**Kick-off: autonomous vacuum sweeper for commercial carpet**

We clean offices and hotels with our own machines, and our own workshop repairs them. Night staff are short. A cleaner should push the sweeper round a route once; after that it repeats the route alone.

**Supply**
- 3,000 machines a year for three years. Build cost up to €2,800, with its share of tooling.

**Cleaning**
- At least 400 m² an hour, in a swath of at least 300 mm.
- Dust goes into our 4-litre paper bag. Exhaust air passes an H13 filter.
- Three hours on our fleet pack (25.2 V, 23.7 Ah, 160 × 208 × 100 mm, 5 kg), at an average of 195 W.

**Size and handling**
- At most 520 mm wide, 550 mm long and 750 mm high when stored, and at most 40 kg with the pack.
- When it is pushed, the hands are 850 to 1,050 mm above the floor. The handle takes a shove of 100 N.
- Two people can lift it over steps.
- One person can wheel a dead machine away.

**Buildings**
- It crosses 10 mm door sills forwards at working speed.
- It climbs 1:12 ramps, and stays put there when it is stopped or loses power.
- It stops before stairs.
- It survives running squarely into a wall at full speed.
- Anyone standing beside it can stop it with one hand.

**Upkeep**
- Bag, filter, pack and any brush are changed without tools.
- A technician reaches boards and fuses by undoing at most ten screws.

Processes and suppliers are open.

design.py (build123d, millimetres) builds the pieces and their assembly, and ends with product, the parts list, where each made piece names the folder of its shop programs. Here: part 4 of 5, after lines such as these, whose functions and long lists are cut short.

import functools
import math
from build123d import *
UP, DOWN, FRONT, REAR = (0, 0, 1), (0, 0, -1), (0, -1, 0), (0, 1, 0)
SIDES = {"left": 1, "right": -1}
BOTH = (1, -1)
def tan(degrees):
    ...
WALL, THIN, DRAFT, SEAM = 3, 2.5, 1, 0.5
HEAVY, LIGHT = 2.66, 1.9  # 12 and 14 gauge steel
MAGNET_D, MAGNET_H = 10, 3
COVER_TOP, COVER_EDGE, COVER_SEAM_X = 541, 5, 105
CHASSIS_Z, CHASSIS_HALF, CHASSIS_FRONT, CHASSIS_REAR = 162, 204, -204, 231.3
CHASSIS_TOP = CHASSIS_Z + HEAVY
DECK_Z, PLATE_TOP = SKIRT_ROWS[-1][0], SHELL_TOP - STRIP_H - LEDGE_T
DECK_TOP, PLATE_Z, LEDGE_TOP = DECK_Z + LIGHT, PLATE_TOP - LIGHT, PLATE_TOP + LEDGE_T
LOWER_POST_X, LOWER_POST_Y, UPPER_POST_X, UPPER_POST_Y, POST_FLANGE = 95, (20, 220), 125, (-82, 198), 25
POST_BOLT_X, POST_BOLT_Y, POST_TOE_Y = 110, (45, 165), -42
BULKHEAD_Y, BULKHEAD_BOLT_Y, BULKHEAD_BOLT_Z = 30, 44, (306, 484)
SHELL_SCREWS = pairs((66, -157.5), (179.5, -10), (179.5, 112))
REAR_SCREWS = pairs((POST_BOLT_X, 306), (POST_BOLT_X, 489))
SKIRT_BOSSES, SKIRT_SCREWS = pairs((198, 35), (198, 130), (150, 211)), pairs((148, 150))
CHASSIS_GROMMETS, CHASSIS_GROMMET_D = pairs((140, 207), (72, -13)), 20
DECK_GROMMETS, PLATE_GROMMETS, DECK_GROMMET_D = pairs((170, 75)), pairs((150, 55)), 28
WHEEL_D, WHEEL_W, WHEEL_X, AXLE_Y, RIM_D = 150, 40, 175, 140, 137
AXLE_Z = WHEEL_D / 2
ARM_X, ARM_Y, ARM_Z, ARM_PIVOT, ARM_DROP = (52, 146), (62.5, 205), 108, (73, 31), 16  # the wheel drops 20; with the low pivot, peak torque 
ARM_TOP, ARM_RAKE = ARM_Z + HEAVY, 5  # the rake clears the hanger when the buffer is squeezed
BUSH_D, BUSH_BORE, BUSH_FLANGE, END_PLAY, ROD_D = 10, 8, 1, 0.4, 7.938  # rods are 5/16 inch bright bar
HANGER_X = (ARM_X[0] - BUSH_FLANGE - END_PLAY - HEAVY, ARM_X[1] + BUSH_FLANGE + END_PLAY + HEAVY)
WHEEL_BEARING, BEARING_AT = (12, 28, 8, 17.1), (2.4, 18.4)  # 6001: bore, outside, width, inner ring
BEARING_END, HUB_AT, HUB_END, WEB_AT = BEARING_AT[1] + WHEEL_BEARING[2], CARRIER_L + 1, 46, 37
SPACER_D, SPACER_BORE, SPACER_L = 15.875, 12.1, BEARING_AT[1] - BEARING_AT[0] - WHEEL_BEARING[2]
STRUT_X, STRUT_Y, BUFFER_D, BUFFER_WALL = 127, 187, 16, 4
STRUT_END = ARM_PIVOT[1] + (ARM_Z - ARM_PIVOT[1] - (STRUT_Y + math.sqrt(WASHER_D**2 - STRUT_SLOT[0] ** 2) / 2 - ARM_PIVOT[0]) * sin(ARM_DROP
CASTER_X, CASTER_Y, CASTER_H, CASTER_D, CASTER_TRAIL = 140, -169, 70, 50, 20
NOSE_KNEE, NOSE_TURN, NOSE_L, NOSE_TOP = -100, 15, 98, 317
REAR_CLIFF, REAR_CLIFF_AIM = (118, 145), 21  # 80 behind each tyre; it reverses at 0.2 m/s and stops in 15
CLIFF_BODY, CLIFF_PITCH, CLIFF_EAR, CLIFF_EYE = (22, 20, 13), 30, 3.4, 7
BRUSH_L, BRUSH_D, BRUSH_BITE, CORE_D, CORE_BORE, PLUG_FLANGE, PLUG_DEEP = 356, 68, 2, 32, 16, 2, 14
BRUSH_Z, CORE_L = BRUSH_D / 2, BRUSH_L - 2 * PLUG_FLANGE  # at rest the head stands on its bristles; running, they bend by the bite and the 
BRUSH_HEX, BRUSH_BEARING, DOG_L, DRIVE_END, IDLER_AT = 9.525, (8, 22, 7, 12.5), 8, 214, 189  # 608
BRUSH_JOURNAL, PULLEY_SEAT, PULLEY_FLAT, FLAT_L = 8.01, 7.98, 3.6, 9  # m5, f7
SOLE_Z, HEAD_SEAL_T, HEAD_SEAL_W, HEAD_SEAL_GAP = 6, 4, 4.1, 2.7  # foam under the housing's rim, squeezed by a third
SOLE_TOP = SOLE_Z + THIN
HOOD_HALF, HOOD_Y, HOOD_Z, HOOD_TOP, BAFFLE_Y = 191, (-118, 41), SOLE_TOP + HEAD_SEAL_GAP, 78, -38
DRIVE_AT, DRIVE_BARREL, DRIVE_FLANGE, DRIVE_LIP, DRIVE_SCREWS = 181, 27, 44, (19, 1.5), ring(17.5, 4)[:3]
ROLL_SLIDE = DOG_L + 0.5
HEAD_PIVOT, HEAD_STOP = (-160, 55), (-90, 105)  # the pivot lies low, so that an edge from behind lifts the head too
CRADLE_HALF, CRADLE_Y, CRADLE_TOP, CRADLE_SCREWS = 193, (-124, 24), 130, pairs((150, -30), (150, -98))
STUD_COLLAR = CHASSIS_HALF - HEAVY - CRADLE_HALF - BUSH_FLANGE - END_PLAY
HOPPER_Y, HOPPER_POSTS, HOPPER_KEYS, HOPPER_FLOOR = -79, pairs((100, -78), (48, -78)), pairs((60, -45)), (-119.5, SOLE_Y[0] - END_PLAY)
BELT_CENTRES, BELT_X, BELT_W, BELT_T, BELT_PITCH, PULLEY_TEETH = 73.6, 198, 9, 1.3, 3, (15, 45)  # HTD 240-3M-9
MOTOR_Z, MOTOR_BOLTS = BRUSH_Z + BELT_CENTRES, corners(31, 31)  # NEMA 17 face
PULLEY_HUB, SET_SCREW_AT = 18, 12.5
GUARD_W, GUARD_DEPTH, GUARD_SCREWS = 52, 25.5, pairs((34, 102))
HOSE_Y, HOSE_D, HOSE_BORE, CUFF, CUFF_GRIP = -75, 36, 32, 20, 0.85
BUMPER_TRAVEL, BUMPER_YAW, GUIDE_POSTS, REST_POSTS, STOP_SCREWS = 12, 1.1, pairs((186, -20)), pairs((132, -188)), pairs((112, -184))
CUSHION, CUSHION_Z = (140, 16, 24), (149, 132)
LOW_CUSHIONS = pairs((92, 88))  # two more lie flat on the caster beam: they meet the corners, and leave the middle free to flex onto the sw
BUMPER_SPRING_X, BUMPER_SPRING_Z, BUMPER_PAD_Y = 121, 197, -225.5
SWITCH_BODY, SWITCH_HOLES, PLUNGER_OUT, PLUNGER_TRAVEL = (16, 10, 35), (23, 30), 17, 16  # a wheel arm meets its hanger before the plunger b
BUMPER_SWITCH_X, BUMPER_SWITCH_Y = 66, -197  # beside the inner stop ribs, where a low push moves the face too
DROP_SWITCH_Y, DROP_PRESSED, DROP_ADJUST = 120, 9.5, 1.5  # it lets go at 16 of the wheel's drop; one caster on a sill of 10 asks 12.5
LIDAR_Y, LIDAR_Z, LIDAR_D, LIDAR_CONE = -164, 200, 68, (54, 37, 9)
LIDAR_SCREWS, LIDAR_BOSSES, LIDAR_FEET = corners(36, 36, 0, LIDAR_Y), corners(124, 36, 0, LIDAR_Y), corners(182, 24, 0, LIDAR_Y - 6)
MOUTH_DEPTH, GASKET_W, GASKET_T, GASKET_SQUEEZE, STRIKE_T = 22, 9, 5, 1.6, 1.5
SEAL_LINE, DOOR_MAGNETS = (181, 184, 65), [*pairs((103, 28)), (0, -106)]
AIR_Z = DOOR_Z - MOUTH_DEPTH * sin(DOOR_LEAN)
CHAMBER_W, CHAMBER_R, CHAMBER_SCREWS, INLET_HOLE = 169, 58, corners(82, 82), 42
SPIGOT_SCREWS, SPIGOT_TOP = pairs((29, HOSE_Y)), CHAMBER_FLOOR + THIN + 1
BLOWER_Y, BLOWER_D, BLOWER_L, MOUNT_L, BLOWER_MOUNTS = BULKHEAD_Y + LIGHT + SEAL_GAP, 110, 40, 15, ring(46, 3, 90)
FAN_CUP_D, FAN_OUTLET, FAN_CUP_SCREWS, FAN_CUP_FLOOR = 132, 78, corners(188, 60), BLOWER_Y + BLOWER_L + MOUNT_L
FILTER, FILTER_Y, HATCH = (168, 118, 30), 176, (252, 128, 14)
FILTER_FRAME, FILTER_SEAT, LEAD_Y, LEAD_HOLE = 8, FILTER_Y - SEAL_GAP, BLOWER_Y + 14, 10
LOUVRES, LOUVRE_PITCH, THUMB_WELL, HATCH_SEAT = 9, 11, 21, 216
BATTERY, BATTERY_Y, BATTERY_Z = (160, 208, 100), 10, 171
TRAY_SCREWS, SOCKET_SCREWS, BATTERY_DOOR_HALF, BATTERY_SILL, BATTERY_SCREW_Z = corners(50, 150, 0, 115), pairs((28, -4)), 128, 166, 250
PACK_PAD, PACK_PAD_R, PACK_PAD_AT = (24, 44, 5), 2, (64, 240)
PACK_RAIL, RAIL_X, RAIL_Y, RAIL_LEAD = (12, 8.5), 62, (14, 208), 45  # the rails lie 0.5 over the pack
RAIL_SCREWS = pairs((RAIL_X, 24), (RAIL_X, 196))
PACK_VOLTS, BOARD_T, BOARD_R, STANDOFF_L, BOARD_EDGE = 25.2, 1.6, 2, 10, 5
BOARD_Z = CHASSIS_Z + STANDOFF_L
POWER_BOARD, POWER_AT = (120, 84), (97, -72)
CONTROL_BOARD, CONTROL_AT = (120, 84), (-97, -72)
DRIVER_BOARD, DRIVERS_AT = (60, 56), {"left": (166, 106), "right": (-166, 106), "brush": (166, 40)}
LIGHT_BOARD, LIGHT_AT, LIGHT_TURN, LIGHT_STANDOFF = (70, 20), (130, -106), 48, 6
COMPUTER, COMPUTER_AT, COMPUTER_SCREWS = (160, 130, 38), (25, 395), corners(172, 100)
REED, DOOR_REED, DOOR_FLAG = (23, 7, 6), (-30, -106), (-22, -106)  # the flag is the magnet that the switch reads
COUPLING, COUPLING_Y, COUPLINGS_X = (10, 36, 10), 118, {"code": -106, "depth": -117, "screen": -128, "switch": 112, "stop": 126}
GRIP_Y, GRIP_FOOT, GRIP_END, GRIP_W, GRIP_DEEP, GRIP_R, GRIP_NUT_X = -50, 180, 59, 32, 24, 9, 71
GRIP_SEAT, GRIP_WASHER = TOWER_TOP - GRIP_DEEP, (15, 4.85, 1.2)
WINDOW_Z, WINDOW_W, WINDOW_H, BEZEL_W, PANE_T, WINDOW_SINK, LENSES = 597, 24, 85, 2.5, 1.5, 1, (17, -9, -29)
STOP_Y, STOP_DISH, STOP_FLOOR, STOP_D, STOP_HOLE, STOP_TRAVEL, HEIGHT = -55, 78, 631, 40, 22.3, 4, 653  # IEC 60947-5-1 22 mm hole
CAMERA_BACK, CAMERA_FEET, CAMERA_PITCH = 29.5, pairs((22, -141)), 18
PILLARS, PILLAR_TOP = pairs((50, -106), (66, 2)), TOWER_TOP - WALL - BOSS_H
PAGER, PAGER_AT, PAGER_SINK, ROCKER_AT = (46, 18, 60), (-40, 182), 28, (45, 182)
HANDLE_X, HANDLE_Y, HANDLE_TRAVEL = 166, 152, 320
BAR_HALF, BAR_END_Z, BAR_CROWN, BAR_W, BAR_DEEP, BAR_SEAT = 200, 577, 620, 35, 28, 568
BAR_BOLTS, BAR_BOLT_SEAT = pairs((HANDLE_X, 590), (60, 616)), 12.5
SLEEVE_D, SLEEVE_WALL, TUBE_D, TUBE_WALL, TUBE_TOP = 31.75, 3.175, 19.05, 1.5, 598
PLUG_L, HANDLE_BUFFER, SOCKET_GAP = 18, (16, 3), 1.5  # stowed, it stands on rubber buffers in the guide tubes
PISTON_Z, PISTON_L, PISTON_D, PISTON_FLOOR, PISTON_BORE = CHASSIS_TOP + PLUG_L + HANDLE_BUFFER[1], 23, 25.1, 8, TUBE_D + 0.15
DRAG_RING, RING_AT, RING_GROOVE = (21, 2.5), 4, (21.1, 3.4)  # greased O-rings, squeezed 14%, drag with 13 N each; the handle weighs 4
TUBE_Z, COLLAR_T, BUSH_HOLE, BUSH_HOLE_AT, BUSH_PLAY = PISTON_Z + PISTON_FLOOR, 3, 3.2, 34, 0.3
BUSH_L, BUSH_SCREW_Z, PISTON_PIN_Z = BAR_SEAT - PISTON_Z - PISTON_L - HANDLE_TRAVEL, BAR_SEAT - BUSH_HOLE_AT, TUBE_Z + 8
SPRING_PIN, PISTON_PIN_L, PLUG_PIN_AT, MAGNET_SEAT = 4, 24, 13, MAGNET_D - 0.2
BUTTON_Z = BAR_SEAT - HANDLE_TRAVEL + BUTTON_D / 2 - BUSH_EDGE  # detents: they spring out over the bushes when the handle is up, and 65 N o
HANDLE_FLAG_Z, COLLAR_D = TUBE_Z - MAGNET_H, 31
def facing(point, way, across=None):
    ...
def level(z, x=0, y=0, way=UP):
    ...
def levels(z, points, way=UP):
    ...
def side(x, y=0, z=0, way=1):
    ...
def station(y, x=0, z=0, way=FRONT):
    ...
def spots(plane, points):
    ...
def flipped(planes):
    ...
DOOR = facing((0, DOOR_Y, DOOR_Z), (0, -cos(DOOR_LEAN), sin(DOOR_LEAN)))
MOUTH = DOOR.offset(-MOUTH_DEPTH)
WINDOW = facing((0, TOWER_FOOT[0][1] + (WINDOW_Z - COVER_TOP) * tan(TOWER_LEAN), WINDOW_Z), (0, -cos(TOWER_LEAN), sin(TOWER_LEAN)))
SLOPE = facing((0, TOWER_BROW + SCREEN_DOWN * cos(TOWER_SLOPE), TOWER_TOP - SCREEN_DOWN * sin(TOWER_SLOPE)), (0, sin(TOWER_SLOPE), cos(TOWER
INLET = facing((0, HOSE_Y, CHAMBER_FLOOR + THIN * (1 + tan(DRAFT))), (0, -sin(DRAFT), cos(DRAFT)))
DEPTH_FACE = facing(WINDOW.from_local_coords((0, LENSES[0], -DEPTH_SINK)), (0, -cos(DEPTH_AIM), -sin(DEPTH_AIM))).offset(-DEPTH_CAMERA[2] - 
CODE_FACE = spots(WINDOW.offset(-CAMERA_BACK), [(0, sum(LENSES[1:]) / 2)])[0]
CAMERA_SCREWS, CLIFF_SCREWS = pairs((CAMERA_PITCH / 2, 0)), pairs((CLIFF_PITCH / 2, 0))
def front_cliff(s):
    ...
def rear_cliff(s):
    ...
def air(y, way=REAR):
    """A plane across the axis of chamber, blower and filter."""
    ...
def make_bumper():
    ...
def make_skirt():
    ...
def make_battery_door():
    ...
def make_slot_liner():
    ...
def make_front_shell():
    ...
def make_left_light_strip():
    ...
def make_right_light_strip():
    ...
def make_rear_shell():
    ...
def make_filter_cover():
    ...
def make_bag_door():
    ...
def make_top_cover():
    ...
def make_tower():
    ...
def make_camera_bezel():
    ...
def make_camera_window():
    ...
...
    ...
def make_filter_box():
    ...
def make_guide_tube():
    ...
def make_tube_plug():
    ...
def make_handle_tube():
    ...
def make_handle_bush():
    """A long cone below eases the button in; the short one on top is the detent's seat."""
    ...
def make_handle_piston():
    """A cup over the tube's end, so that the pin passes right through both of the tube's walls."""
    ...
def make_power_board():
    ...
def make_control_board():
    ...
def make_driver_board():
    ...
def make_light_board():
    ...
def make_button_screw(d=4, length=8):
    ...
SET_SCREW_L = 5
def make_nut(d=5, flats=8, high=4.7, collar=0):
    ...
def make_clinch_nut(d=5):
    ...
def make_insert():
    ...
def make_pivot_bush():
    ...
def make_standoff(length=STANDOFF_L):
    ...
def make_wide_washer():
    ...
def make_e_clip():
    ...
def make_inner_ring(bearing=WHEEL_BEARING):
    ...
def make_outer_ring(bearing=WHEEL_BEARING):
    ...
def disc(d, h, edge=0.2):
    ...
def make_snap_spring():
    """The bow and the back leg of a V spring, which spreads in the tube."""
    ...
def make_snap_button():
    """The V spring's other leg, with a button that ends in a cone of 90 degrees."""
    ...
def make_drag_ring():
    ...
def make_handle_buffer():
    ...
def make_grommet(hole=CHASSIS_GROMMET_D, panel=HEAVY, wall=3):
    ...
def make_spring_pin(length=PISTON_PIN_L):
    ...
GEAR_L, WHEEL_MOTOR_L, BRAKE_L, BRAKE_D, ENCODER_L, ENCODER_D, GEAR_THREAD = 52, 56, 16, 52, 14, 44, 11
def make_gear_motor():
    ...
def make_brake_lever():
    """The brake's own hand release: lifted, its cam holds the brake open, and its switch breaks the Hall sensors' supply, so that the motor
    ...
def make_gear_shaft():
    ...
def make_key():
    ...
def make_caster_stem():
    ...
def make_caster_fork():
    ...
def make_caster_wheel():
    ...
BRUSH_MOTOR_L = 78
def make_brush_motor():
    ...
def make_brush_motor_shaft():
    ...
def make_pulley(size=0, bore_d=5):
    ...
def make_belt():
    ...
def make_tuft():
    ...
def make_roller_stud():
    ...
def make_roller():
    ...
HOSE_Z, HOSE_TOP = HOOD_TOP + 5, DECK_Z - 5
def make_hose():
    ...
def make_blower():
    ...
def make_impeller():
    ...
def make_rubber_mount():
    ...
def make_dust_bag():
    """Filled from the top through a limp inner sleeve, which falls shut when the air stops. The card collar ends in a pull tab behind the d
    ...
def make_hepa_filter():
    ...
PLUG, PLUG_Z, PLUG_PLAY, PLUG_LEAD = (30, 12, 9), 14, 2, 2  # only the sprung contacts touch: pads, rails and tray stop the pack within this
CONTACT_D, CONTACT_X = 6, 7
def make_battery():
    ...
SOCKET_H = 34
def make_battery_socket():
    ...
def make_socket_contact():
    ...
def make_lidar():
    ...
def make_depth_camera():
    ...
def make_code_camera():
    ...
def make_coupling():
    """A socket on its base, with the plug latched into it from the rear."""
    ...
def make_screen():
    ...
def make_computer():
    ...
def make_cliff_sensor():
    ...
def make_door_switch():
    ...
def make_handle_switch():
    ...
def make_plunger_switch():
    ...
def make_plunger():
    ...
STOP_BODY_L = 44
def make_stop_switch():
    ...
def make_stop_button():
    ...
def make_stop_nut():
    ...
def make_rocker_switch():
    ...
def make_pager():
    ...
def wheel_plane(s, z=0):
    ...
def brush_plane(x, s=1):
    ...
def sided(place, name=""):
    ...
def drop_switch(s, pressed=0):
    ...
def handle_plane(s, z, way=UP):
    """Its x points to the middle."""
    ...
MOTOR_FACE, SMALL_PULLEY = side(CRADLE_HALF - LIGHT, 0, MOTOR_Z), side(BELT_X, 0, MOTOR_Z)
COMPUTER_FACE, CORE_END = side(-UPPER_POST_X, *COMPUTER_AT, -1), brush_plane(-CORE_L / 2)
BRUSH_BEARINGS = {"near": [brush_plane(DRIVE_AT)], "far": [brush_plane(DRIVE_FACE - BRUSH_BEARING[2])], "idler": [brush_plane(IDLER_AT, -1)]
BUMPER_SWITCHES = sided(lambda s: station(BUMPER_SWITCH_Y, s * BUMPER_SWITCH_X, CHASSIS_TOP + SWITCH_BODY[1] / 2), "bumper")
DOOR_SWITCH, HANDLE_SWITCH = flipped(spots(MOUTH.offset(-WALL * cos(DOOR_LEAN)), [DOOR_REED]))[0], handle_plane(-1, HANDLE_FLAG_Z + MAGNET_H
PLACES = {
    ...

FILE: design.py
    "Screw M4x8": {
        "tray": levels(CHASSIS_TOP + THIN, TRAY_SCREWS),
        "socket": levels(CHASSIS_TOP + 3, SOCKET_SCREWS),
        "lidar bracket": levels(CHASSIS_Z, LIDAR_FEET, DOWN),
        "skirt": [station(CHASSIS_REAR + WALL + 0.22, x, z, REAR) for x, z in SKIRT_SCREWS],
        "spigot": levels(DECK_TOP + THIN, SPIGOT_SCREWS),
        "rails": levels(DECK_TOP, RAIL_SCREWS),
        "chamber": spots(air(BULKHEAD_Y - THIN, FRONT), CHAMBER_SCREWS),
        **sided(lambda s: [side(s * UPPER_POST_X, BULKHEAD_BOLT_Y, z, s) for z in BULKHEAD_BOLT_Z], "bulkhead"),
        "computer": spots(COMPUTER_FACE.offset(2), COMPUTER_SCREWS),
        "front shell": levels(LEDGE_TOP, SHELL_SCREWS),
        "rear shell": [station(UPPER_POST_Y[1] + THIN, x, z, REAR) for x, z in REAR_SCREWS],
    },
    "Screw M4x10": {"blower": spots(air(FAN_CUP_FLOOR + 2 * THIN), BLOWER_MOUNTS)},
    "Screw M4x12": {"fan cup": spots(air(BLOWER_Y + THIN), FAN_CUP_SCREWS)},
    "Cap screw M4x6": sided(lambda s: station(CHASSIS_FRONT, s * BUMPER_SPRING_X, BUMPER_SPRING_Z)),
    "Cap screw M4x30": {"handle": [station(HANDLE_Y + BAR_BOLT_SEAT, x, z, REAR) for x, z in BAR_BOLTS]},
    "Lock nut M4": {"handle": [station(HANDLE_Y - BAR_BOLT_SEAT, x, z) for x, z in BAR_BOLTS]},
    "Thumb screw": {
        "battery": [station(LOWER_POST_Y[1] + THIN, s * POST_BOLT_X, BATTERY_SCREW_Z, REAR) for s in BOTH],
        "sole": flipped([ear.offset(-WALL) for ear in EARS]),
    },
    "Long thumb screw": {"filter": [station(HATCH_SEAT + THIN, s * POST_BOLT_X, AIR_Z, REAR) for s in BOTH]},
    "Screw M3x6": {
        "boards": levels(BOARD_Z + BOARD_T, BOARD_POSTS),
        "lights": levels(PLATE_Z + LIGHT_STANDOFF + BOARD_T, LIGHT_POSTS),
        "lidar": levels(LIDAR_Z - LIGHT, LIDAR_SCREWS, DOWN),
        "depth camera": flipped(spots(DEPTH_FACE.offset(-LIGHT), CAMERA_SCREWS)),
        "code camera": flipped(spots(CODE_FACE.offset(-LIGHT), CAMERA_SCREWS)),
        "cliff": [p for s in BOTH for p in spots(rear_cliff(s).offset(CLIFF_EAR), CLIFF_SCREWS)],
        "guard": spots(side(CRADLE_HALF + 2), GUARD_SCREWS),
    },
    "Screw M3x8": {
        **sided(lambda s: spots(front_cliff(s).offset(CLIFF_EAR), CLIFF_SCREWS)),
        "carrier": [side(HOOD_HALF - WALL - (BRUSH_Z + z + 4 - HOOD_Z) * tan(DRAFT), y, BRUSH_Z + z, -1) for y, z in DRIVE_SCREWS],
    },
    "Screw M3x10": {
        "bumper": levels(CHASSIS_Z, BUMPER_SWITCH_SCREWS, DOWN),
        **sided(lambda s: [side(s * HANGER_X[0], DROP_SWITCH_Y, DROP_SWITCH_Z + k, -s) for k in SWITCH_HOLES]),
    },
    "Screw M3x5": {name: [station(HANDLE_Y + k * SLEEVE_D / 2, s * HANDLE_X, BUSH_SCREW_Z, (0, k, 0)) for s in BOTH] for name, k in (("rear", 1), ("front", -1))},
    "Tapping screw": {
        "liner": levels(LIDAR_Z - LIGHT, LIDAR_BOSSES, DOWN),
        "skirt": levels(DECK_TOP, SKIRT_BOSSES),
        "cradle": levels(HOOD_TOP + LIGHT, CRADLE_SCREWS),
        "camera": levels(COVER_TOP + LIGHT, CAMERA_FEET),
        "tower": levels(PILLAR_TOP - THIN, PILLARS, DOWN),
    },
    "Set screw": {
        "motor": [station(2 + SET_SCREW_L, BELT_X + SET_SCREW_AT, MOTOR_Z, REAR)],
        "brush": [station(PULLEY_FLAT + SET_SCREW_L, BELT_X + SET_SCREW_AT, BRUSH_Z, REAR)],
    },
    "E-clip": {
        **sided(lambda s: side(s * (HANGER_X[0] - END_PLAY), *ARM_PIVOT, -s), "inner"),
        **sided(lambda s: side(s * (HANGER_X[1] + END_PLAY), *ARM_PIVOT, s), "outer"),
    },
    "Wide washer": {**sided(lambda s: wheel_plane(s, HUB_END), "wheel"), **sided(lambda s: level(STRUT_END, s * STRUT_X, STRUT_Y, DOWN), "strut")},
    "Pivot bush": {
        **sided(lambda s: side(s * ARM_X[0], *ARM_PIVOT, -s), "inner"),
        **sided(lambda s: side(s * ARM_X[1], *ARM_PIVOT, s), "outer"),
        **sided(lambda s: side(s * CRADLE_HALF, *HEAD_PIVOT, s), "head"),
    },
    "Wheel bearing inner": sided(lambda s: [wheel_plane(s, z) for z in BEARING_AT]),
    "Wheel bearing outer": sided(lambda s: [wheel_plane(s, z) for z in BEARING_AT]),
    "Head stud": sided(lambda s: [side(s * (CHASSIS_HALF - HEAVY), y, z, -s) for y, z in HEAD_STUDS]),
    "Guide post": {"bumper": levels(CHASSIS_TOP, GUIDE_POSTS)},
    "Rest post": {"bumper": levels(CHASSIS_TOP, REST_POSTS)},
    "Bumper cushion": {
        "apron": [station(CHASSIS_FRONT, 0, z) for z in CUSHION_Z],
        "beam": [level(z - CUSHION[2] / 2, x, CHASSIS_FRONT - CUSHION[1] / 2) for x, z in LOW_CUSHIONS],
    },
    "Brush bearing inner": BRUSH_BEARINGS,
    "Brush bearing outer": BRUSH_BEARINGS,
    "Cliff sensor": {**sided(front_cliff), "rear": [rear_cliff(s) for s in BOTH]},
    "Coupling": {"top plate": levels(PLATE_TOP, [(x, COUPLING_Y) for x in COUPLINGS_X.values()])},
    "Plunger switch": {**sided(drop_switch, "drop"), **BUMPER_SWITCHES},
    "Plunger": {**sided(lambda s: drop_switch(s, DROP_PRESSED), "drop"), **BUMPER_SWITCHES},
    "Magnet": {"door": spots(MOUTH.offset(STRIKE_T), [*DOOR_MAGNETS, DOOR_FLAG]), "hopper": levels(HOOD_TOP - MAGNET_H, HOPPER_POSTS), "handle": [handle_plane(-1, HANDLE_FLAG_Z)]},
    "Strike disc": {"door": spots(MOUTH, DOOR_MAGNETS)},
    "Small grommet": {"chassis": levels(CHASSIS_Z, CHASSIS_GROMMETS)},
    "Large grommet": {"deck": levels(DECK_Z, DECK_GROMMETS), "top plate": levels(PLATE_Z, PLATE_GROMMETS)},
    "Tuft": {"brush": [Plane(CORE_END.location * seat.location) for seat in tuft_seats()]},
}


def placed(piece, shape):
    return [plane.location * shape for planes in PLACES[piece].values() for plane in planes]


def both(place, shape):
    return [place(s).location * shape for s in BOTH]


def named(piece, *sets):
    """The names of a piece's copies in those sets, or in all."""
    owners = [name for name, planes in PLACES[piece].items() for _ in planes]
    return [f"{piece}-{k + 1}" for k, owner in enumerate(owners) if not sets or owner in sets]


def two(piece):
    return [f"{piece}-1", f"{piece}-2"]


# Harness, with each socket's place on its board

POWER_PLUGS = {"battery": (-39, 33), "right": (-12, 33), "left": (2, 33), "brush": (16, 33), "fan": (34, 33), "computer": (-48, -4), "control": (-41, -31), "switch": (50, -14)}
POWER_PLUGS |= {"stop": (50, 2), "second stop": (50, 16), "left brake": (36, -12.5), "right brake": (29, -12.5)}
CONTROL_PLUGS = {
    "right": (-41.5, 34), "computer": (-27, 33.5), "left": (-13, 34), "brush": (4.5, 34), "right encoder": (19, 34), "left encoder": (32, 34),
    "handle": (-50, 21), "right light": (-38, 21), "door": (-26, 21), "left light": (4, 21), "right drop": (20, 21), "left drop": (32, 21),
    "right bumper": (-43, -34), "right cliff": (-30, -34), "right rear cliff": (-16, -34), "left rear cliff": (-2, -34), "left cliff": (12, -34), "left bumper": (24, -34), "power": (41, -31),
}
DRIVER_PLUGS = {"supply": (-12, -21), "signal": (8, -22), "motor": (-11, 21), "hall": (10, 22)}
LIGHT_PLUG = (0, 4)
POWER_LINK = ["+5V", "GND", "ENABLE", "FAN_PWM", "FAN_TACHO", "PACK_SENSE", "STOP_SENSE", "RAIL_SENSE"]
DRIVER_LINK = ["+5V", "GND", "EN", "DIR", "PWM", "TACHO", "BRAKE"]


def plug(at, socket, z):
    """Out of an upright socket, up to height z."""
    x, y = at[0] + socket[0], at[1] + socket[1]
    return [(x, y, BOARD_Z + BOARD_T), (x, y, z)]


def cable(d, finish, *way):
    """A cable along straight runs with round corners. A point may start with the name of its body."""
    bodies = [p[0] if isinstance(p[0], str) else "frame" for p in way]
    points = [Vector(p[-3:]) for p in way]
    runs = [(b - a).normalized() for a, b in zip(points, points[1:])]
    through = [(bodies[0], points[0], runs[0])]
    for body, corner, before, after in zip(bodies[1:], points[1:], runs, runs[1:]):
        reach = 3.6 * d * tan(before.get_angle(after) / 2)
        through += [(body, corner - before * reach, before), (body, corner + after * reach, after)]
    through.append((bodies[-1], points[-1], runs[-1]))
    return {"d": d, "finish": finish, "through": [[body, [round(v, 2) for v in at], [round(v, 3) for v in run]] for body, at, run in through]}


def harness():
    power, signal, data = "#d8742a plastic", "grey plastic", "black rubber"  # sheaths of cables with several cores
    source = lambda name, z: plug(POWER_AT, POWER_PLUGS[name], z)
    control = lambda name, z: plug(CONTROL_AT, CONTROL_PLUGS[name], z)
    driver = lambda name, socket, z: plug(DRIVERS_AT[name], DRIVER_PLUGS[socket], z)
    (riser_x, riser_y), (top_x, top_y), (rear_x, rear_y), (mid_x, mid_y) = DECK_GROMMETS[0], PLATE_GROMMETS[0], *CHASSIS_GROMMETS[::2]
    port_x, low_port, high_port = -UPPER_POST_X - 22, COMPUTER_AT[1] - COMPUTER[1] / 2, COMPUTER_AT[1] + COMPUTER[1] / 2
    tail_x = ARM_X[1] - HEAVY - GEAR_L - WHEEL_MOTOR_L
    gland_x, brake_x, encoder_x = tail_x + 16, tail_x - BRAKE_L / 2, tail_x - BRAKE_L - ENCODER_L / 2
    socket_y, plug_y, lane_z = COUPLING_Y - COUPLING[1] / 2, COUPLING_Y + COUPLING[1] / 2, PLATE_TOP + COUPLING[2] / 2
    reed, latch = HANDLE_SWITCH.from_local_coords((0, (SLEEVE_D + REED[2]) / 2, REED[0] / 2)), DOOR_SWITCH.from_local_coords((-REED[0] / 2, 0, REED[2] / 2))

    def to_computer(dx, dy, z):
        return [(dx - riser_x, 10, z), (dx - riser_x, riser_y + dy, z), (dx - riser_x, riser_y + dy, 294), (port_x, riser_y + 3 * dy, 319), (port_x, riser_y + 3 * dy, low_port)]

    def to_top(s, dx, dy, z, top):
        x, y = s * (riser_x + dx), riser_y + dy
        return [(x, 10, z), (x, y, z), (x, y, 468), (s * (top_x + dx), top_y + dy, 494), (s * (top_x + dx), top_y + dy, top)]

    def to_coupling(name, z, dx=0):
        x = COUPLINGS_X[name] + dx
        return [(x, socket_y - 26, z), (x, socket_y - 7, lane_z), (x, socket_y, lane_z)]

    def loop(name, turn_y, back_x, end_y, dx=0):
        """From a coupling's plug: round and forward again, under the top cover."""
        x = COUPLINGS_X[name] + dx
        return [(x, plug_y, lane_z), (x, turn_y + dx, lane_z), (back_x - dx, turn_y + dx, lane_z), (back_x - dx, end_y - dx, lane_z)]

    def to_wheel(s, dx, z):
        """Round the tail bracket's leg, in a loose bight that pays out when the wheel drops."""
        return [(s * (x + dx), y, z) for x, y in ((rear_x, rear_y), (102, rear_y), (86, 168), (gland_x, 168), (gland_x, 210))]

    def to_camera(face, x):
        return [(x, 20, 526), (x, 8, 566), (x, -62, 582), tuple(face.offset(-16).origin), tuple(face.origin)]

    cables = [
        cable(4, power, *source("right", 240), (-135, -4, 240), *driver("right", "supply", 240)[::-1]),
        cable(4, power, *source("left", 234), (135, 5, 234), *driver("left", "supply", 234)[::-1]),
        cable(4, power, *source("brush", 204), *driver("brush", "supply", 204)[::-1]),
        cable(5, power, *source("fan", 246), (riser_x - 5, 10, 246), (riser_x - 5, riser_y - 4, 246), (riser_x - 5, riser_y - 4, AIR_Z), (112, 66, AIR_Z), (96, LEAD_Y, AIR_Z), (BLOWER_D / 2, LEAD_Y, AIR_Z)),
        cable(4, power, *source("computer", 250), (30, -30, 250), (-120, -30, 250), *to_computer(5, -4, 250)),
        cable(4, signal, *source("control", 200), *control("power", 200)[::-1]),
        cable(3, signal, *control("right", 200), *driver("right", "signal", 200)[::-1]),
        cable(3, signal, *control("left", 258), (-80, -20, 258), (125, -2, 258), *driver("left", "signal", 225)[::-1]),
        cable(3, signal, *control("brush", 263), (-70, -24, 263), (120, -8, 263), *driver("brush", "signal", 228)[::-1]),
        cable(3, data, *control("computer", 244), *to_computer(5, 3, 244)),
        cable(4, data, (-24, LIDAR_Y + 24, 208), (-60, -104, 208), (-60, -66, 208), (-110, -24, 232), *to_computer(-1, 7, 232)),
        cable(5, data, *driver("brush", "motor", 214), (130, 8, 214), (mid_x, mid_y, 214), (mid_x, mid_y, 150), ("head", mid_x - 12, 0, MOTOR_Z), ("head", CRADLE_HALF - LIGHT - BRUSH_MOTOR_L, 0, MOTOR_Z)),
        cable(2.5, signal, *driver("brush", "hall", 209), (140, 8, 209), (mid_x, mid_y - 4.3, 209), (mid_x, mid_y - 4.3, 150), ("head", mid_x - 12, -8, MOTOR_Z), ("head", CRADLE_HALF - LIGHT - BRUSH_MOTOR_L, -8, MOTOR_Z)),
        cable(3, data, (port_x, top_y - 6, high_port), (port_x, top_y - 6, 524), *to_coupling("code", 524)),
        cable(3, data, (port_x, top_y - 2, high_port), (port_x, top_y - 2, 524), *to_coupling("depth", 524)),
        cable(4, data, (port_x - 3, top_y + 3, high_port), (port_x - 3, top_y + 3, 526), *to_coupling("screen", 526)),
        cable(3, data, *loop("code", 150, -76, 20), *to_camera(CODE_FACE, -22)),
        cable(3, data, *loop("depth", 155, -70, 26), *to_camera(DEPTH_FACE, -28)),
        cable(4, data, *loop("screen", 160, -64, 48), (0, 48, 526), tuple(SLOPE.offset(-40).origin), tuple(SLOPE.offset(-12).origin)),
    ]
    for k, core in zip(BOTH, ("red plastic", "black plastic")):  # single cores, out and back
        pin = lambda name, dx, dy, z: plug((POWER_AT[0] + k * dx, POWER_AT[1] + k * dy), POWER_PLUGS[name], z)
        lay = lambda *way: [tuple(v + 0.6 * k for v in p) for p in way]
        sense = lambda name, z: plug((CONTROL_AT[0] + k, CONTROL_AT[1]), CONTROL_PLUGS[name], z)
        tab = ROCKER_AT[0] + 3.5 * k
        cables += [
            cable(4.5, core, (8 * k, -4, CHASSIS_TOP + SOCKET_H), (8 * k, -4, 224 + 2.5 * k), *pin("battery", 3.6, 0, 224 + 2.5 * k)[::-1]),
            cable(2.5, signal, *source("stop" if k > 0 else "second stop", 204 + 4 * k), (147, -20, 204 + 4 * k), (163, -8, 256), *to_top(1, 2 + 2 * k, -6, 256, 524), *to_coupling("stop", 524, 2 * k)),  # a twin cable for each contact
            cable(2.5, signal, *loop("stop", 160, 58, 30, 2 * k), (20, 30 - 2 * k, 522), (4 * k, 20, 560), (4 * k, STOP_Y, 560), (4 * k, STOP_Y, STOP_FLOOR - STOP_BODY_L)),
            cable(1.6, core, *pin("switch", 0, -2, 206 + k), *lay((156, -60, 206), (156, -16, 206), (168, -4, 262), *to_top(1, -3, 5, 262, 519)), *to_coupling("switch", 519, 2 * k)),
            cable(1.6, core, *loop("switch", 150, 92, 70, 2 * k), (72 + 2 * k, 70 - 2 * k, lane_z), (72 + 2 * k, 140, 522), (tab, 165, COVER_TOP - 15), (tab, ROCKER_AT[1] - 2.4, COVER_TOP - 15)),
            cable(1.3, core, *sense("handle", 196), *lay((-128, 0, 196), (-128, reed.Y, 208), (reed.X, reed.Y, 208)), (reed.X + k, reed.Y, reed.Z)),
            cable(1.3, core, *sense("door", 204), *lay((-135, -22, 208), (-150, -6, 244), *to_top(-1, 1, -7, 256, 0)[:2], (-riser_x - 1, riser_y - 7, 297), (-riser_x, -70, NOSE_TOP + 4), (-112, -130, NOSE_TOP + 4), (-90, latch.Y, latch.Z)), (latch.X, latch.Y, latch.Z + k)),
        ]
    for (hand, s), light in zip(SIDES.items(), LIGHTS):
        arm, switch, lamp = f"{hand} arm", drop_switch(s).origin, light.from_local_coords((*LIGHT_PLUG, BOARD_T))
        ahead, behind = ([tuple(seat.offset(CLIFF_BODY[2] + k).origin) for k in (10, 0)] for seat in (front_cliff(s), rear_cliff(s)))
        cables += [
            cable(5, data, *driver(hand, "motor", 215), (s * 130, 130, 232), (s * rear_x, rear_y, 215), *to_wheel(s, 0, 140), (arm, s * gland_x, 208, AXLE_Z), (arm, s * gland_x, AXLE_Y + 33, AXLE_Z)),
            cable(2.5, signal, *driver(hand, "hall", 240), (s * 135, 132, 240), (s * (rear_x + 4), rear_y, 222), *to_wheel(s, 4, 135), (arm, s * (gland_x + 4), 208, AXLE_Z), (arm, s * (gland_x + 4), AXLE_Y + 33, AXLE_Z)),
            cable(2.5, signal, *control(f"{hand} encoder", 198), (3 * s - mid_x, mid_y - 2, 198), (3 * s - mid_x, mid_y - 2, 142), (s * encoder_x, 45, 142), (s * encoder_x, ARM_PIVOT[0], 142), (arm, s * encoder_x, ARM_PIVOT[0], AXLE_Z), (arm, s * encoder_x, AXLE_Y - ENCODER_D / 2, AXLE_Z)),
            cable(2, power, *source(f"{hand} brake", 202 - 2 * s), (mid_x + 3 * s, -84, 202 - 2 * s), (mid_x + 3 * s, mid_y + 3.5, 202 - 2 * s), (mid_x + 3 * s, mid_y + 3.5, 148), (s * brake_x, 45, 148), (s * brake_x, ARM_PIVOT[0], 148), (arm, s * brake_x, ARM_PIVOT[0], AXLE_Z), (arm, s * brake_x, AXLE_Y - BRAKE_D / 2, AXLE_Z)),
            cable(2, signal, *control(f"{hand} drop", 204), (2 * s - mid_x, mid_y + 3, 204), (2 * s - mid_x, mid_y + 3, 151), (s * 58, 40, 151), (switch.X, 60, switch.Z + SWITCH_HOLES[1]), (switch.X, switch.Y - SWITCH_BODY[0] / 2, switch.Z + SWITCH_HOLES[1])),
            cable(2, signal, *control(f"{hand} cliff", 200), (s * 20 - 105, -60, 202), (s * 60 - 85, -22, 217), (s * 150 - 5, -6, 233), *to_top(s, 3, 7, 233, 0)[:2], (s * (riser_x + 3), riser_y + 7, 294), (s * 184, -60, 294), *ahead),
            cable(2, signal, *control(f"{hand} rear cliff", 195), (s * 10 - 105, -60, 197), (s * 50 - 85, -18, 221), (s * 134, 2, 221), (s * (rear_x - 4.5), rear_y, 190), (s * (rear_x - 4.5), rear_y, REAR_CLIFF[1]), *behind),
            cable(2, signal, *control(f"{hand} bumper", 190), *((x, -120, 190) for x in ((-50, 52) if s > 0 else (-117, -80))), (s * BUMPER_SWITCH_X, -134, 186), (s * BUMPER_SWITCH_X, -148, CHASSIS_TOP + 5), (s * BUMPER_SWITCH_X, BUMPER_SWITCH_Y + SWITCH_BODY[2], CHASSIS_TOP + 5)),
            cable(2.5, signal, *control(f"{hand} light", 210), (s * 60 - 85, -26, 212), (s * 150 - 5, -10, 238), *to_top(s, 6, 2, 238, 526), (s * 132, 20, 526), (s * 128, 2, 513), (s * 116, -84, 513), (s * 104, -103, 531), (lamp.X, lamp.Y, 531), tuple(lamp)),
        ]
    return cables


# Order of assembly


def put(copies, way, travel=30):
    return {"put": [copies] if isinstance(copies, str) else copies, "from": list(way), "travel": travel}


def aside(name, first, steps, way, travel):
    """Built on the bench, then put in as one."""
    return [{"group": name, "steps": [{"put": [first] if isinstance(first, str) else first}, *steps]}, put(f"@{name}", way, travel)]


def roller_nuts(name):
    return [put(named("Clinch nut", f"{hand} {name}"), (-s, 0, 0)) for hand, s in SIDES.items()]


def rollers(name):
    return [put(named("Roller stud", f"{hand} {name}") + named("Roller", f"{hand} {name}"), (s, 0, 0)) for hand, s in SIDES.items()]


def wheel_module(hand, s, k):
    out, inward = (s, 0, 0), (-s, 0, 0)
    near, far = ([inner, outer] for inner, outer in zip(named("Wheel bearing inner", hand), named("Wheel bearing outer", hand)))
    hanger = [
        put(named("Clinch nut", f"{hand} hanger"), DOWN, 150),
        put(named("Plunger switch", f"{hand} drop") + named("Plunger", f"{hand} drop"), REAR),
        put(named("Screw M3x10", hand), inward),
    ]
    strut = [put(named("Wide washer", f"{hand} strut"), DOWN), put(named("Locking screw M5x10", f"{hand} strut"), DOWN)]
    steps = [
        put(f"Pivot spacer-{k}", DOWN),
        put(named("Pivot bush", f"{hand} inner"), inward),
        put(named("Pivot bush", f"{hand} outer"), out),
        put([f"Gear motor-{k}", f"Gear shaft-{k}", f"Brake lever-{k}"], inward, 160),
        *aside(f"{hand} carrier", f"Bearing carrier-{k}", [put(far, inward, 40), put(f"Bearing spacer-{k}", inward, 40), put(near, inward)], out, 60),
        put(named("Cap screw M5x16", hand), out, 70),
        *aside(f"{hand} hanger", f"Wheel hanger-{k}", hanger, UP, 110),
        put(f"Pivot pin-{k}", out, 160),
        put(named("E-clip", f"{hand} inner", f"{hand} outer"), FRONT),
        put(f"Hub spacer-{k}", out),
        put(f"Key-{k}", REAR, 80),
        *aside(f"{hand} wheel", f"Wheel hub-{k}", [put(f"Wheel-{k}", out), put(f"Tyre-{k}", out)], out, 60),  # each is injected round the one before
        put(named("Wide washer", f"{hand} wheel"), out),
        put(named("Locking screw M5x10", f"{hand} wheel"), out),
        *aside(f"{hand} strut", f"Strut rod-{k}", strut, DOWN, 170),
        put(f"Strut buffer-{k}", UP, 70),
        put(f"Wheel spring-{k}", UP, 70),
    ]
    return [*aside(f"{hand} module", f"{hand.title()} wheel arm-1", steps, DOWN, 120), put(named("Locking screw M5x10", f"{hand} module"), UP)]


def brush_head():
    left, right = (1, 0, 0), (-1, 0, 0)
    near, far, idler = ([inner, outer] for inner, outer in zip(named("Brush bearing inner"), named("Brush bearing outer")))
    tufts, seats = named("Tuft"), PLACES["Tuft"]["brush"]
    roll = [
        *(put(tufts[k : k + 2], seats[k].z_dir, 24) for k in range(0, len(tufts), 2)),
        put("Brush plug-1", left),
        put("Brush plug-2", right),
        *aside("idler", "Idler stub-1", [put(idler, right)], right, 30),
    ]
    drive = [put(["Motor pulley-1"], left), put(["Brush pulley-1"], left), put(named("Set screw"), REAR, 60), {"put": ["Belt-1"], "in_place": "wound"}]
    steps = [
        put(named("Insert", "sole"), DOWN),
        *aside("brush drive", "Brush carrier-1", [put(near, right), put("Brush shaft-1", right, 50), put(far, left)], left, 60),
        put(named("Screw M3x8", "carrier"), right),
        *aside("cradle", "Head cradle-1", [put(named("Clinch nut M3", "cradle"), right), *roller_nuts("roller")], UP, 100),
        put(named("Tapping screw", "cradle"), UP, 70),
        put(["Brush motor-1", "Brush motor shaft-1"], right, 40),
        put(named("Locking screw M3x6"), left),
        *drive,
        put("Belt guard-1", left),
        put(named("Screw M3x6", "guard"), left, 40),
        *rollers("roller"),
    ]
    for k, (hand, s) in enumerate(SIDES.items(), 1):
        pivot, stop = named("Head stud", hand)
        steps += [put(named("Pivot bush", f"{hand} head"), (s, 0, 0)), put(pivot, (s, 0, 0)), *aside(f"{hand} stop", stop, [put(f"Stop sleeve-{k}", (-s, 0, 0))], (s, 0, 0), 40)]
    return [
        *aside("head", "Brush housing-1", steps, DOWN, 140),
        *(put(named("Locking screw M5x10", f"{hand} studs"), (s, 0, 0)) for hand, s in SIDES.items()),
        # Roll, sole plate and hopper go in and out from below, by hand
        {"group": "roll", "steps": [{"put": ["Brush core-1"]}, *roll]},
        {"put": ["@roll"], "path": [[-ROLL_SLIDE, 0, 0], [0, 0, -80]]},
        *aside("sole", "Sole plate-1", [put("Brush trough-1", UP), put("Sole seal-1", UP), put("Trailing blade-1", DOWN)], DOWN, 40),
        put(named("Thumb screw", "sole"), DOWN),
        *aside("hopper", "Hopper-1", [put(named("Magnet", "hopper"), UP), put("Hopper seal-1", UP, 80)], DOWN, 80),
    ]


def base():
    steps = [
        {"put": ["Chassis-1"]},
        put(named("Clinch nut", "chassis"), UP),
        put(named("Standoff") + named("Clinch nut M4", "chassis"), DOWN),
        put(named("Clinch nut M4", "chassis front"), REAR),
        put(named("Clinch nut M4", "chassis rear"), FRONT),
        put(named("Small grommet"), UP),
        put(named("Cliff sensor", "rear"), FRONT),
        put(named("Screw M3x6", "cliff"), FRONT),
        put(named("Guide post") + named("Rest post"), UP),
        put(named("Screw M5x10", "guide posts"), DOWN),
        *(put(named("Plunger switch", f"{hand} bumper") + named("Plunger", f"{hand} bumper"), UP) for hand in SIDES),
        put(named("Screw M3x10", "bumper"), DOWN),
    ]
    for k, (hand, s) in enumerate(SIDES.items(), 1):
        nuts = [put(named("Clinch nut", f"{hand} post foot"), UP), put(named("Clinch nut", f"{hand} post head"), DOWN), put(named("Clinch nut M4", f"{hand} lower post"), FRONT)]
        steps += [*aside(f"{hand} guide", f"Guide tube-{k}", [*aside(f"{hand} plug", f"Tube plug-{k}", [put(f"Handle buffer-{k}", UP)], DOWN, 30), put(f"Plug pin-{k}", REAR, 40)], UP, 60), *aside(f"{hand} lower post", f"{hand.title()} lower post-1", nuts, UP, 60)]
    steps += [put(named("Screw M5x10", "tubes", "lower posts"), DOWN), put("Handle switch-1", UP, 380)]
    for k, (hand, s) in enumerate(SIDES.items(), 1):
        steps += wheel_module(hand, s, k)
    casters = [*(put([f"Caster stem-{k}", f"Caster fork-{k}", f"Caster wheel-{k}"], DOWN) for k in (1, 2)), put(two("Lock nut M8"), UP)]
    return [
        *steps,
        *aside("casters", "Caster beam-1", casters, DOWN, 100),
        put(named("Screw M5x10", "beam"), DOWN),
        put(named("Bumper cushion"), FRONT),
        *aside("tail", "Tail bracket-1", roller_nuts("tail roller"), DOWN, 170),
        put(named("Screw M5x10", "tail"), DOWN),
        *rollers("tail roller"),
        *brush_head(),
        put("Battery tray-1", UP, 130),
        put(["Battery socket-1", *two("Socket contact")], UP, 130),
        put(two("Battery pad"), REAR),
        put(named("Screw M4x8", "tray", "socket"), UP),
        put(["Power board-1", "Control board-1", "Driver board-1", "Driver board-2", "Driver board-3"], UP, 120),
        put(named("Screw M3x6", "boards"), UP),
        put("Hose-1", UP, 200),
        put(named("Cap screw M4x6"), FRONT),
    ]

def upper_body():
    deck = [
        put(named("Clinch nut", "deck") + named("Clinch nut M4", "deck"), DOWN),
        put(named("Large grommet", "deck"), UP),
        put("Bag spigot-1", UP, 40),
        put(named("Screw M4x8", "spigot"), UP),
        put(two("Battery rail"), DOWN),
        put(named("Screw M4x8", "rails"), UP),
    ]
    fan = [
        put([f"Rubber mount-{k}" for k in (1, 2, 3)], REAR, 60),
        *aside("duct", "Fan cup-1", [put("Filter box-1", REAR), put("Filter seal-1", REAR, 40), put("Lead grommet-1", (1, 0, 0), 50)], REAR, 100),
        put(named("Screw M4x10"), REAR, 130),
    ]
    suction = [
        put(named("Clinch nut M4", "chamber"), REAR),
        put(named("Clinch nut M4", "fan cup"), FRONT),
        *(put(named("Clinch nut M4", f"{hand} bulkhead"), (-s, 0, 0)) for hand, s in SIDES.items()),
        *aside("chamber", "Bag chamber-1", [put("Door switch-1", -DOOR.z_dir)], FRONT, 30),
        put(named("Screw M4x8", "chamber"), FRONT, 250),
        put("Inlet grommet-1", DOWN, 50),
        {"put": ["Bag holder-1"], "path": [[0, 0, 10], [0, -180, 0]]},
        put(["Door gasket-1", *named("Strike disc")], DOOR.z_dir),
        put(["Fan seal-1", "Cup seal-1"], REAR),
        *aside("fan", ["Blower-1", "Impeller-1"], fan, REAR, 40),
        put(named("Screw M4x12"), REAR, 180),
    ]
    plate = [
        put(named("Clinch nut", "top plate") + named("Clinch nut M4", "top plate"), DOWN),
        put(named("Short standoff"), DOWN),
        put(named("Large grommet", "top plate"), UP),
        put(two("Light board") + named("Coupling"), UP),
        put(named("Screw M3x6", "lights"), UP),
    ]
    posts = {}
    for hand, s in SIDES.items():
        nuts, out = [put(named("Clinch nut", f"{hand} upper post"), DOWN), put(named("Clinch nut M4", f"{hand} upper post"), FRONT)], front_cliff(s).z_dir
        posts[hand] = [*nuts, put(named("Clinch nut M3", hand), -out), put(named("Cliff sensor", hand), out), put(named("Screw M3x8", hand), out)]
    posts["right"].insert(0, put(named("Clinch nut M4", "computer"), (1, 0, 0)))
    return [
        *aside("deck", "Deck-1", deck, UP, 330),
        put("Skirt-1", REAR, 260),
        put(named("Tapping screw", "skirt"), UP),
        put(named("Screw M4x8", "skirt"), REAR),
        *(step for hand in SIDES for step in aside(f"{hand} upper post", f"{hand.title()} upper post-1", posts[hand], UP, 60)),
        put(named("Screw M5x10", "upper posts"), UP),
        *aside("suction unit", "Bulkhead-1", suction, UP, 300),
        *(put(named("Screw M4x8", f"{hand} bulkhead"), (s, 0, 0)) for hand, s in SIDES.items()),
        put("Computer-1", (-1, 0, 0), 100),
        put(named("Screw M4x8", "computer"), (-1, 0, 0), 100),
        *aside("top plate", "Top plate-1", plate, UP, 80),
        put(named("Screw M5x10", "top plate"), UP),
        *aside("front shell", "Front shell-1", [put(["Left light strip-1", "Right light strip-1"], UP)], UP, 300),
        put(named("Screw M4x8", "front shell"), UP),
        put("Rear shell-1", REAR, 70),
        put(named("Screw M4x8", "rear shell"), REAR, 50),
    ]


def top_and_handle():
    tower = [
        put(["Stop switch-1", "Stop button-1"], UP, 70),
        put("Stop nut-1", DOWN, 100),
        put("Camera bezel-1", WINDOW.z_dir),
        put("Camera window-1", WINDOW.z_dir),
        put("Screen-1", SLOPE.z_dir),
    ]
    cameras = [step for name, face in (("Depth camera", DEPTH_FACE), ("Code camera", CODE_FACE)) for step in (put(f"{name}-1", face.z_dir), put(named("Screw M3x6", name.lower()), -face.z_dir))]
    top = [
        *aside("camera", "Camera bracket-1", cameras, UP, 100),
        put(named("Tapping screw", "camera"), UP, 110),
        put("Main switch-1", UP),
        *aside("tower", "Tower-1", tower, UP, 110),
        put(named("Tapping screw", "tower"), DOWN, 140),
    ]
    legs = []
    for k, (hand, s) in enumerate(SIDES.items(), 1):
        top += aside(f"{hand} grip", f"Grip half A-{k}", [put(named("Nut M5", hand), (0, s, 0)), put(f"Grip half B-{k}", (0, s, 0))], UP, 120)
        leg = [put(named("Magnet", "handle"), UP)] * (hand == "right") + aside(f"{hand} tube", f"Handle tube-{k}", [put([f"Snap spring-{k}", f"Snap button-{k}"], DOWN, 100)], UP, 30)
        leg += [put(f"Piston pin-{k}", REAR), put(f"Drag ring-{k}", DOWN), put(f"Handle bush-{k}", UP, 90)]
        legs += aside(f"{hand} leg", f"Handle piston-{k}", leg, UP, 480)
    return [
        *legs,
        put(named("Screw M3x5", "rear"), REAR),
        put(named("Screw M3x5", "front"), FRONT),
        *aside("top", "Top cover-1", [*top, put(named("Grip washer"), DOWN, 130), put(named("Screw M5x16"), DOWN, 130)], UP, 100),
        put(named("Screw M5x10", "cover"), UP, 150),
        {"put": ["Handle half-1"], "path": [[0, -11, 0], [0, 0, 100]]},
        put("Handle half-2", REAR, 90),
        {"put": named("Lock nut M4"), "path": [[0, -7, 0], [0, 0, 80]]},
        put(named("Cap screw M4x30"), REAR, 90),
    ]


def front_covers():
    """Last on and first off: six screws from below lay open the boards, fuses, hose, belt and head pivots."""
    lidar = [put(named("Clinch nut M4", "lidar"), UP, 50), put("Lidar-1", UP), put(named("Screw M3x6", "lidar"), DOWN, 50), put("Slot liner-1", UP, 100), put(named("Tapping screw", "liner"), DOWN, 60)]
    return [
        *aside("lidar", "Lidar bracket-1", lidar, FRONT, 260),
        put(named("Screw M4x8", "lidar bracket"), DOWN, 120),
        put(two("Bumper spring"), FRONT),
        put("Bumper-1", FRONT, 290),
        put(named("Hex screw M5x50"), DOWN, 160),
    ]


def consumables():
    return [
        put("Guard filter-1", FRONT, 280),
        put("Filter grille-1", FRONT, 280),
        put("Dust bag-1", -INLET.y_dir, 280),
        *aside("door", "Bag door-1", [put(named("Magnet", "door"), -DOOR.z_dir)], DOOR.z_dir, 80),
        put("HEPA filter-1", REAR, 70),
        put("Filter cover-1", REAR, 50),
        put("Battery-1", REAR, 240),
        put("Battery door-1", REAR, 40),
        put(named("Thumb screw", "battery") + named("Long thumb screw"), REAR, 50),
        put("Pager-1", UP, 150),
    ]


if __name__ == "__main__":
    home = Location()
    assembly = Compound(children=[
        home * make_chassis(),  # Chassis-1
        home * make_bumper(),  # Bumper-1
        home * make_skirt(),  # Skirt-1
        home * make_battery_door(),  # Battery door-1
        home * make_slot_liner(),  # Slot liner-1
        home * make_front_shell(),  # Front shell-1
        home * make_left_light_strip(),  # Left light strip-1
        home * make_right_light_strip(),  # Right light strip-1
        home * make_rear_shell(),  # Rear shell-1
        home * make_filter_cover(),  # Filter cover-1
        DOOR.location * make_bag_door(),  # Bag door-1
        home * make_top_cover(),  # Top cover-1
        home * make_tower(),  # Tower-1
        WINDOW.offset(-WINDOW_SINK).location * make_camera_bezel(),  # Camera bezel-1
        WINDOW.offset(-WINDOW_SINK).location * make_camera_window(),  # Camera window-1
        *both(lambda s: facing((0, GRIP_Y, 0), (0, -s, 0), (s, 0, 0)), make_grip_half_a()),  # Grip half A
        *both(lambda s: facing((0, GRIP_Y, 0), (0, s, 0), (-s, 0, 0)), make_grip_half_b()),  # Grip half B
        *both(lambda s: facing((0, HANDLE_Y, 0), (0, -s, 0), (s, 0, 0)), make_handle_half()),  # Handle half
        home * make_left_lower_post(),  # Left lower post-1
        home * make_right_lower_post(),  # Right lower post-1
        home * make_deck(),  # Deck-1
        home * make_left_upper_post(),  # Left upper post-1
        home * make_right_upper_post(),  # Right upper post-1
        home * make_bulkhead(),  # Bulkhead-1
        home * make_top_plate(),  # Top plate-1
        home * make_caster_beam(),  # Caster beam-1
        home * make_tail_bracket(),  # Tail bracket-1
        *placed("Bumper cushion", make_bumper_cushion()),  # Bumper cushion
        home * make_lidar_bracket(),  # Lidar bracket-1
        home * make_camera_bracket(),  # Camera bracket-1
        home * make_battery_tray(),  # Battery tray-1
        *both(lambda s: level(DECK_Z, s * RAIL_X), make_battery_rail()),  # Battery rail
        *both(lambda s: station(BATTERY_Y, s * PACK_PAD_AT[0], PACK_PAD_AT[1]), make_battery_pad()),  # Battery pad
        home * make_left_wheel_arm(),  # Left wheel arm-1
        home * make_right_wheel_arm(),  # Right wheel arm-1
        *both(lambda s: level(0, s * sum(HANGER_X) / 2), make_wheel_hanger()),  # Wheel hanger
        *both(lambda s: side(s * sum(HANGER_X) / 2, *ARM_PIVOT), make_pivot_pin()),  # Pivot pin
        *both(lambda s: side(s * (ARM_X[0] + HEAVY), *ARM_PIVOT, s), make_pivot_spacer()),  # Pivot spacer
        *both(lambda s: level(STRUT_END, s * STRUT_X, STRUT_Y), make_strut_rod()),  # Strut rod
        *both(lambda s: level(ARM_TOP, s * STRUT_X, STRUT_Y), make_strut_buffer()),  # Strut buffer
        *both(lambda s: level(ARM_TOP, s * STRUT_X, STRUT_Y), make_wheel_spring()),  # Wheel spring
        *both(wheel_plane, make_gear_motor()),  # Gear motor
        *both(wheel_plane, make_gear_shaft()),  # Gear shaft
        *both(wheel_plane, make_brake_lever()),  # Brake lever
        *both(wheel_plane, make_key()),  # Key
        *both(wheel_plane, make_bearing_carrier()),  # Bearing carrier
        *both(lambda s: wheel_plane(s, BEARING_AT[1] - SPACER_L), make_bearing_spacer()),  # Bearing spacer
        *placed("Wheel bearing inner", make_inner_ring()),  # Wheel bearing inner
        *placed("Wheel bearing outer", make_outer_ring()),  # Wheel bearing outer
        *both(lambda s: wheel_plane(s, BEARING_END), make_hub_spacer()),  # Hub spacer
        *both(wheel_plane, make_wheel_hub()),  # Wheel hub
        *both(wheel_plane, make_wheel()),  # Wheel
        *both(wheel_plane, make_tyre()),  # Tyre
        *both(lambda s: level(0, s * CASTER_X, CASTER_Y), make_caster_stem()),  # Caster stem
        *both(lambda s: level(0, s * CASTER_X, CASTER_Y), make_caster_fork()),  # Caster fork
        *both(lambda s: side(s * CASTER_X, CASTER_Y + CASTER_TRAIL, CASTER_D / 2), make_caster_wheel()),  # Caster wheel
        *both(lambda s: level(CASTER_H + HEAVY, s * CASTER_X, CASTER_Y), make_nut(8, 13, 6.8, 2.4)),  # Lock nut M8
        *placed("Cliff sensor", make_cliff_sensor()),  # Cliff sensor
        *placed("Guide post", make_guide_post()),  # Guide post
        *placed("Rest post", make_rest_post()),  # Rest post
        *both(lambda s: station(CHASSIS_FRONT, s * BUMPER_SPRING_X, BUMPER_SPRING_Z), make_bumper_spring()),  # Bumper spring
        home * make_brush_housing(),  # Brush housing-1
        home * make_sole_plate(),  # Sole plate-1
        home * make_brush_trough(),  # Brush trough-1
        Location((0, 0, SOLE_TOP)) * make_sole_seal(),  # Sole seal-1
        Location((0, BLADE_Y, SOLE_Z)) * make_trailing_blade(),  # Trailing blade-1
        home * make_hopper(),  # Hopper-1
        HOPPER_SEAL_AT.location * make_hopper_seal(),  # Hopper seal-1
        home * make_head_cradle(),  # Head cradle-1
        home * make_belt_guard(),  # Belt guard-1
        *placed("Head stud", make_head_stud()),  # Head stud
        *both(lambda s: side(s * (CHASSIS_HALF - HEAVY - STUD_COLLAR), *HEAD_STUDS[1], -s), make_stop_sleeve()),  # Stop sleeve
        brush_plane(0).location * make_brush_shaft(),  # Brush shaft-1
        brush_plane(0).location * make_brush_carrier(),  # Brush carrier-1
        brush_plane(0, -1).location * make_idler_stub(),  # Idler stub-1
        CORE_END.location * make_brush_core(),  # Brush core-1
        *both(lambda s: brush_plane(-BRUSH_L / 2, -s), make_brush_plug()),  # Brush plug
        *placed("Tuft", make_tuft()),  # Tuft
        *placed("Brush bearing inner", make_inner_ring(BRUSH_BEARING)),  # Brush bearing inner
        *placed("Brush bearing outer", make_outer_ring(BRUSH_BEARING)),  # Brush bearing outer
        *placed("Roller stud", make_roller_stud()),  # Roller stud
        *placed("Roller", make_roller()),  # Roller
        MOTOR_FACE.location * make_brush_motor(),  # Brush motor-1
        MOTOR_FACE.location * make_brush_motor_shaft(),  # Brush motor shaft-1
        SMALL_PULLEY.location * make_pulley(0, 5),  # Motor pulley-1
        brush_plane(BELT_X).location * make_pulley(1, BRUSH_BEARING[0]),  # Brush pulley-1
        brush_plane(BELT_X).location * make_belt(),  # Belt-1
        Location((0, HOSE_Y, HOSE_Z)) * make_hose(),  # Hose-1
        Location((0, HOSE_Y, DECK_TOP)) * make_bag_spigot(),  # Bag spigot-1
        home * make_bag_chamber(),  # Bag chamber-1
        INLET.offset(-THIN).location * make_grommet(INLET_HOLE, THIN, 3.5),  # Inlet grommet-1
        INLET.location * make_bag_holder(),  # Bag holder-1
        MOUTH.location * make_door_gasket(),  # Door gasket-1
        home * make_dust_bag(),  # Dust bag-1
        air(BULKHEAD_Y - THIN, FRONT).location * make_guard_filter(),  # Guard filter-1
        air(BULKHEAD_Y - THIN, FRONT).location * make_filter_grille(),  # Filter grille-1
        air(BULKHEAD_Y + LIGHT).location * make_fan_seal(),  # Fan seal-1
        air(BULKHEAD_Y + LIGHT).location * make_cup_seal(),  # Cup seal-1
        air(FILTER_SEAT).location * make_filter_seal(),  # Filter seal-1
        LEAD_WAY.location * make_grommet(LEAD_HOLE, THIN, 2.9),  # Lead grommet-1
        air(BLOWER_Y).location * make_blower(),  # Blower-1
        air(BLOWER_Y).location * make_impeller(),  # Impeller-1
        *[at.location * make_rubber_mount() for at in spots(air(BLOWER_Y + BLOWER_L), BLOWER_MOUNTS)],  # Rubber mount
        home * make_fan_cup(),  # Fan cup-1
        home * make_filter_box(),  # Filter box-1
        air(FILTER_Y).location * make_hepa_filter(),  # HEPA filter-1
        *both(lambda s: handle_plane(s, CHASSIS_TOP), make_guide_tube()),  # Guide tube
        *both(lambda s: handle_plane(s, CHASSIS_TOP), make_tube_plug()),  # Tube plug
        *both(lambda s: station(HANDLE_Y + 15, s * HANDLE_X, CHASSIS_TOP + PLUG_PIN_AT), make_spring_pin(30)),  # Plug pin
        *both(lambda s: handle_plane(s, BAR_SEAT, DOWN), make_handle_bush()),  # Handle bush
        *both(lambda s: handle_plane(s, TUBE_Z), make_handle_tube()),  # Handle tube
        *both(lambda s: handle_plane(s, PISTON_Z), make_handle_piston()),  # Handle piston
        *both(lambda s: handle_plane(s, PISTON_Z + RING_AT), make_drag_ring()),  # Drag ring
        *both(lambda s: handle_plane(s, CHASSIS_TOP + PLUG_L, DOWN), make_handle_buffer()),  # Handle buffer
        *both(lambda s: handle_plane(s, BUTTON_Z), make_snap_spring()),  # Snap spring
        *both(lambda s: handle_plane(s, BUTTON_Z), make_snap_button()),  # Snap button
        *both(lambda s: station(HANDLE_Y + PISTON_PIN_L / 2, s * HANDLE_X, PISTON_PIN_Z), make_spring_pin()),  # Piston pin
        Location((0, BATTERY_Y, BATTERY_Z)) * make_battery(),  # Battery-1
        Location((0, 0, CHASSIS_TOP)) * make_battery_socket(),  # Battery socket-1
        *both(lambda s: station(BATTERY_Y + PLUG[2], s * CONTACT_X, BATTERY_Z + PLUG_Z, REAR), make_socket_contact()),  # Socket contact
        Location((*POWER_AT, BOARD_Z)) * make_power_board(),  # Power board-1
        Location((*CONTROL_AT, BOARD_Z)) * make_control_board(),  # Control board-1
        *[Location((*at, BOARD_Z)) * make_driver_board() for at in DRIVERS_AT.values()],  # Driver board
        *[at.location * make_light_board() for at in LIGHTS],  # Light board
        COMPUTER_FACE.location * make_computer(),  # Computer-1
        Location((0, LIDAR_Y, LIDAR_Z)) * make_lidar(),  # Lidar-1
        DEPTH_FACE.location * make_depth_camera(),  # Depth camera-1
        CODE_FACE.location * make_code_camera(),  # Code camera-1
        *placed("Coupling", make_coupling()),  # Coupling
        SLOPE.location * make_screen(),  # Screen-1
        Location((0, STOP_Y, STOP_FLOOR)) * make_stop_switch(),  # Stop switch-1
        Location((0, STOP_Y, STOP_FLOOR)) * make_stop_button(),  # Stop button-1
        level(STOP_FLOOR - WALL, 0, STOP_Y, DOWN).location * make_stop_nut(),  # Stop nut-1
        Location((*ROCKER_AT, COVER_TOP)) * make_rocker_switch(),  # Main switch-1
        Location((*PAGER_AT, COVER_TOP - PAGER_SINK)) * make_pager(),  # Pager-1
        HANDLE_SWITCH.location * make_handle_switch(),  # Handle switch-1
        DOOR_SWITCH.location * make_door_switch(),  # Door switch-1
        *placed("Plunger switch", make_plunger_switch()),  # Plunger switch
        *placed("Plunger", make_plunger()),  # Plunger
        *placed("Magnet", disc(MAGNET_D, MAGNET_H)),  # Magnet
        *placed("Strike disc", disc(12, STRIKE_T)),  # Strike disc
        *placed("Small grommet", make_grommet()),  # Small grommet
        *placed("Large grommet", make_grommet(DECK_GROMMET_D, LIGHT)),  # Large grommet
        *placed("Pivot bush", make_pivot_bush()),  # Pivot bush
        *placed("E-clip", make_e_clip()),  # E-clip
        *placed("Wide washer", make_wide_washer()),  # Wide washer
        *placed("Clinch nut", make_clinch_nut()),  # Clinch nut
        *placed("Clinch nut M4", make_clinch_nut(4)),  # Clinch nut M4
        *placed("Clinch nut M3", make_clinch_nut(3)),  # Clinch nut M3
        *placed("Insert", make_insert()),  # Insert
        *placed("Grip washer", tube(*GRIP_WASHER)),  # Grip washer
        *placed("Standoff", make_standoff()),  # Standoff
        *placed("Short standoff", make_standoff(LIGHT_STANDOFF)),  # Short standoff
        *placed("Screw M5x10", make_button_screw(5, 10)),  # Screw M5x10
        *placed("Locking screw M5x10", make_button_screw(5, 10)),  # Locking screw M5x10
        *placed("Screw M5x16", make_button_screw(5, 16)),  # Screw M5x16
        *placed("Screw M4x8", make_button_screw(4, 8)),  # Screw M4x8
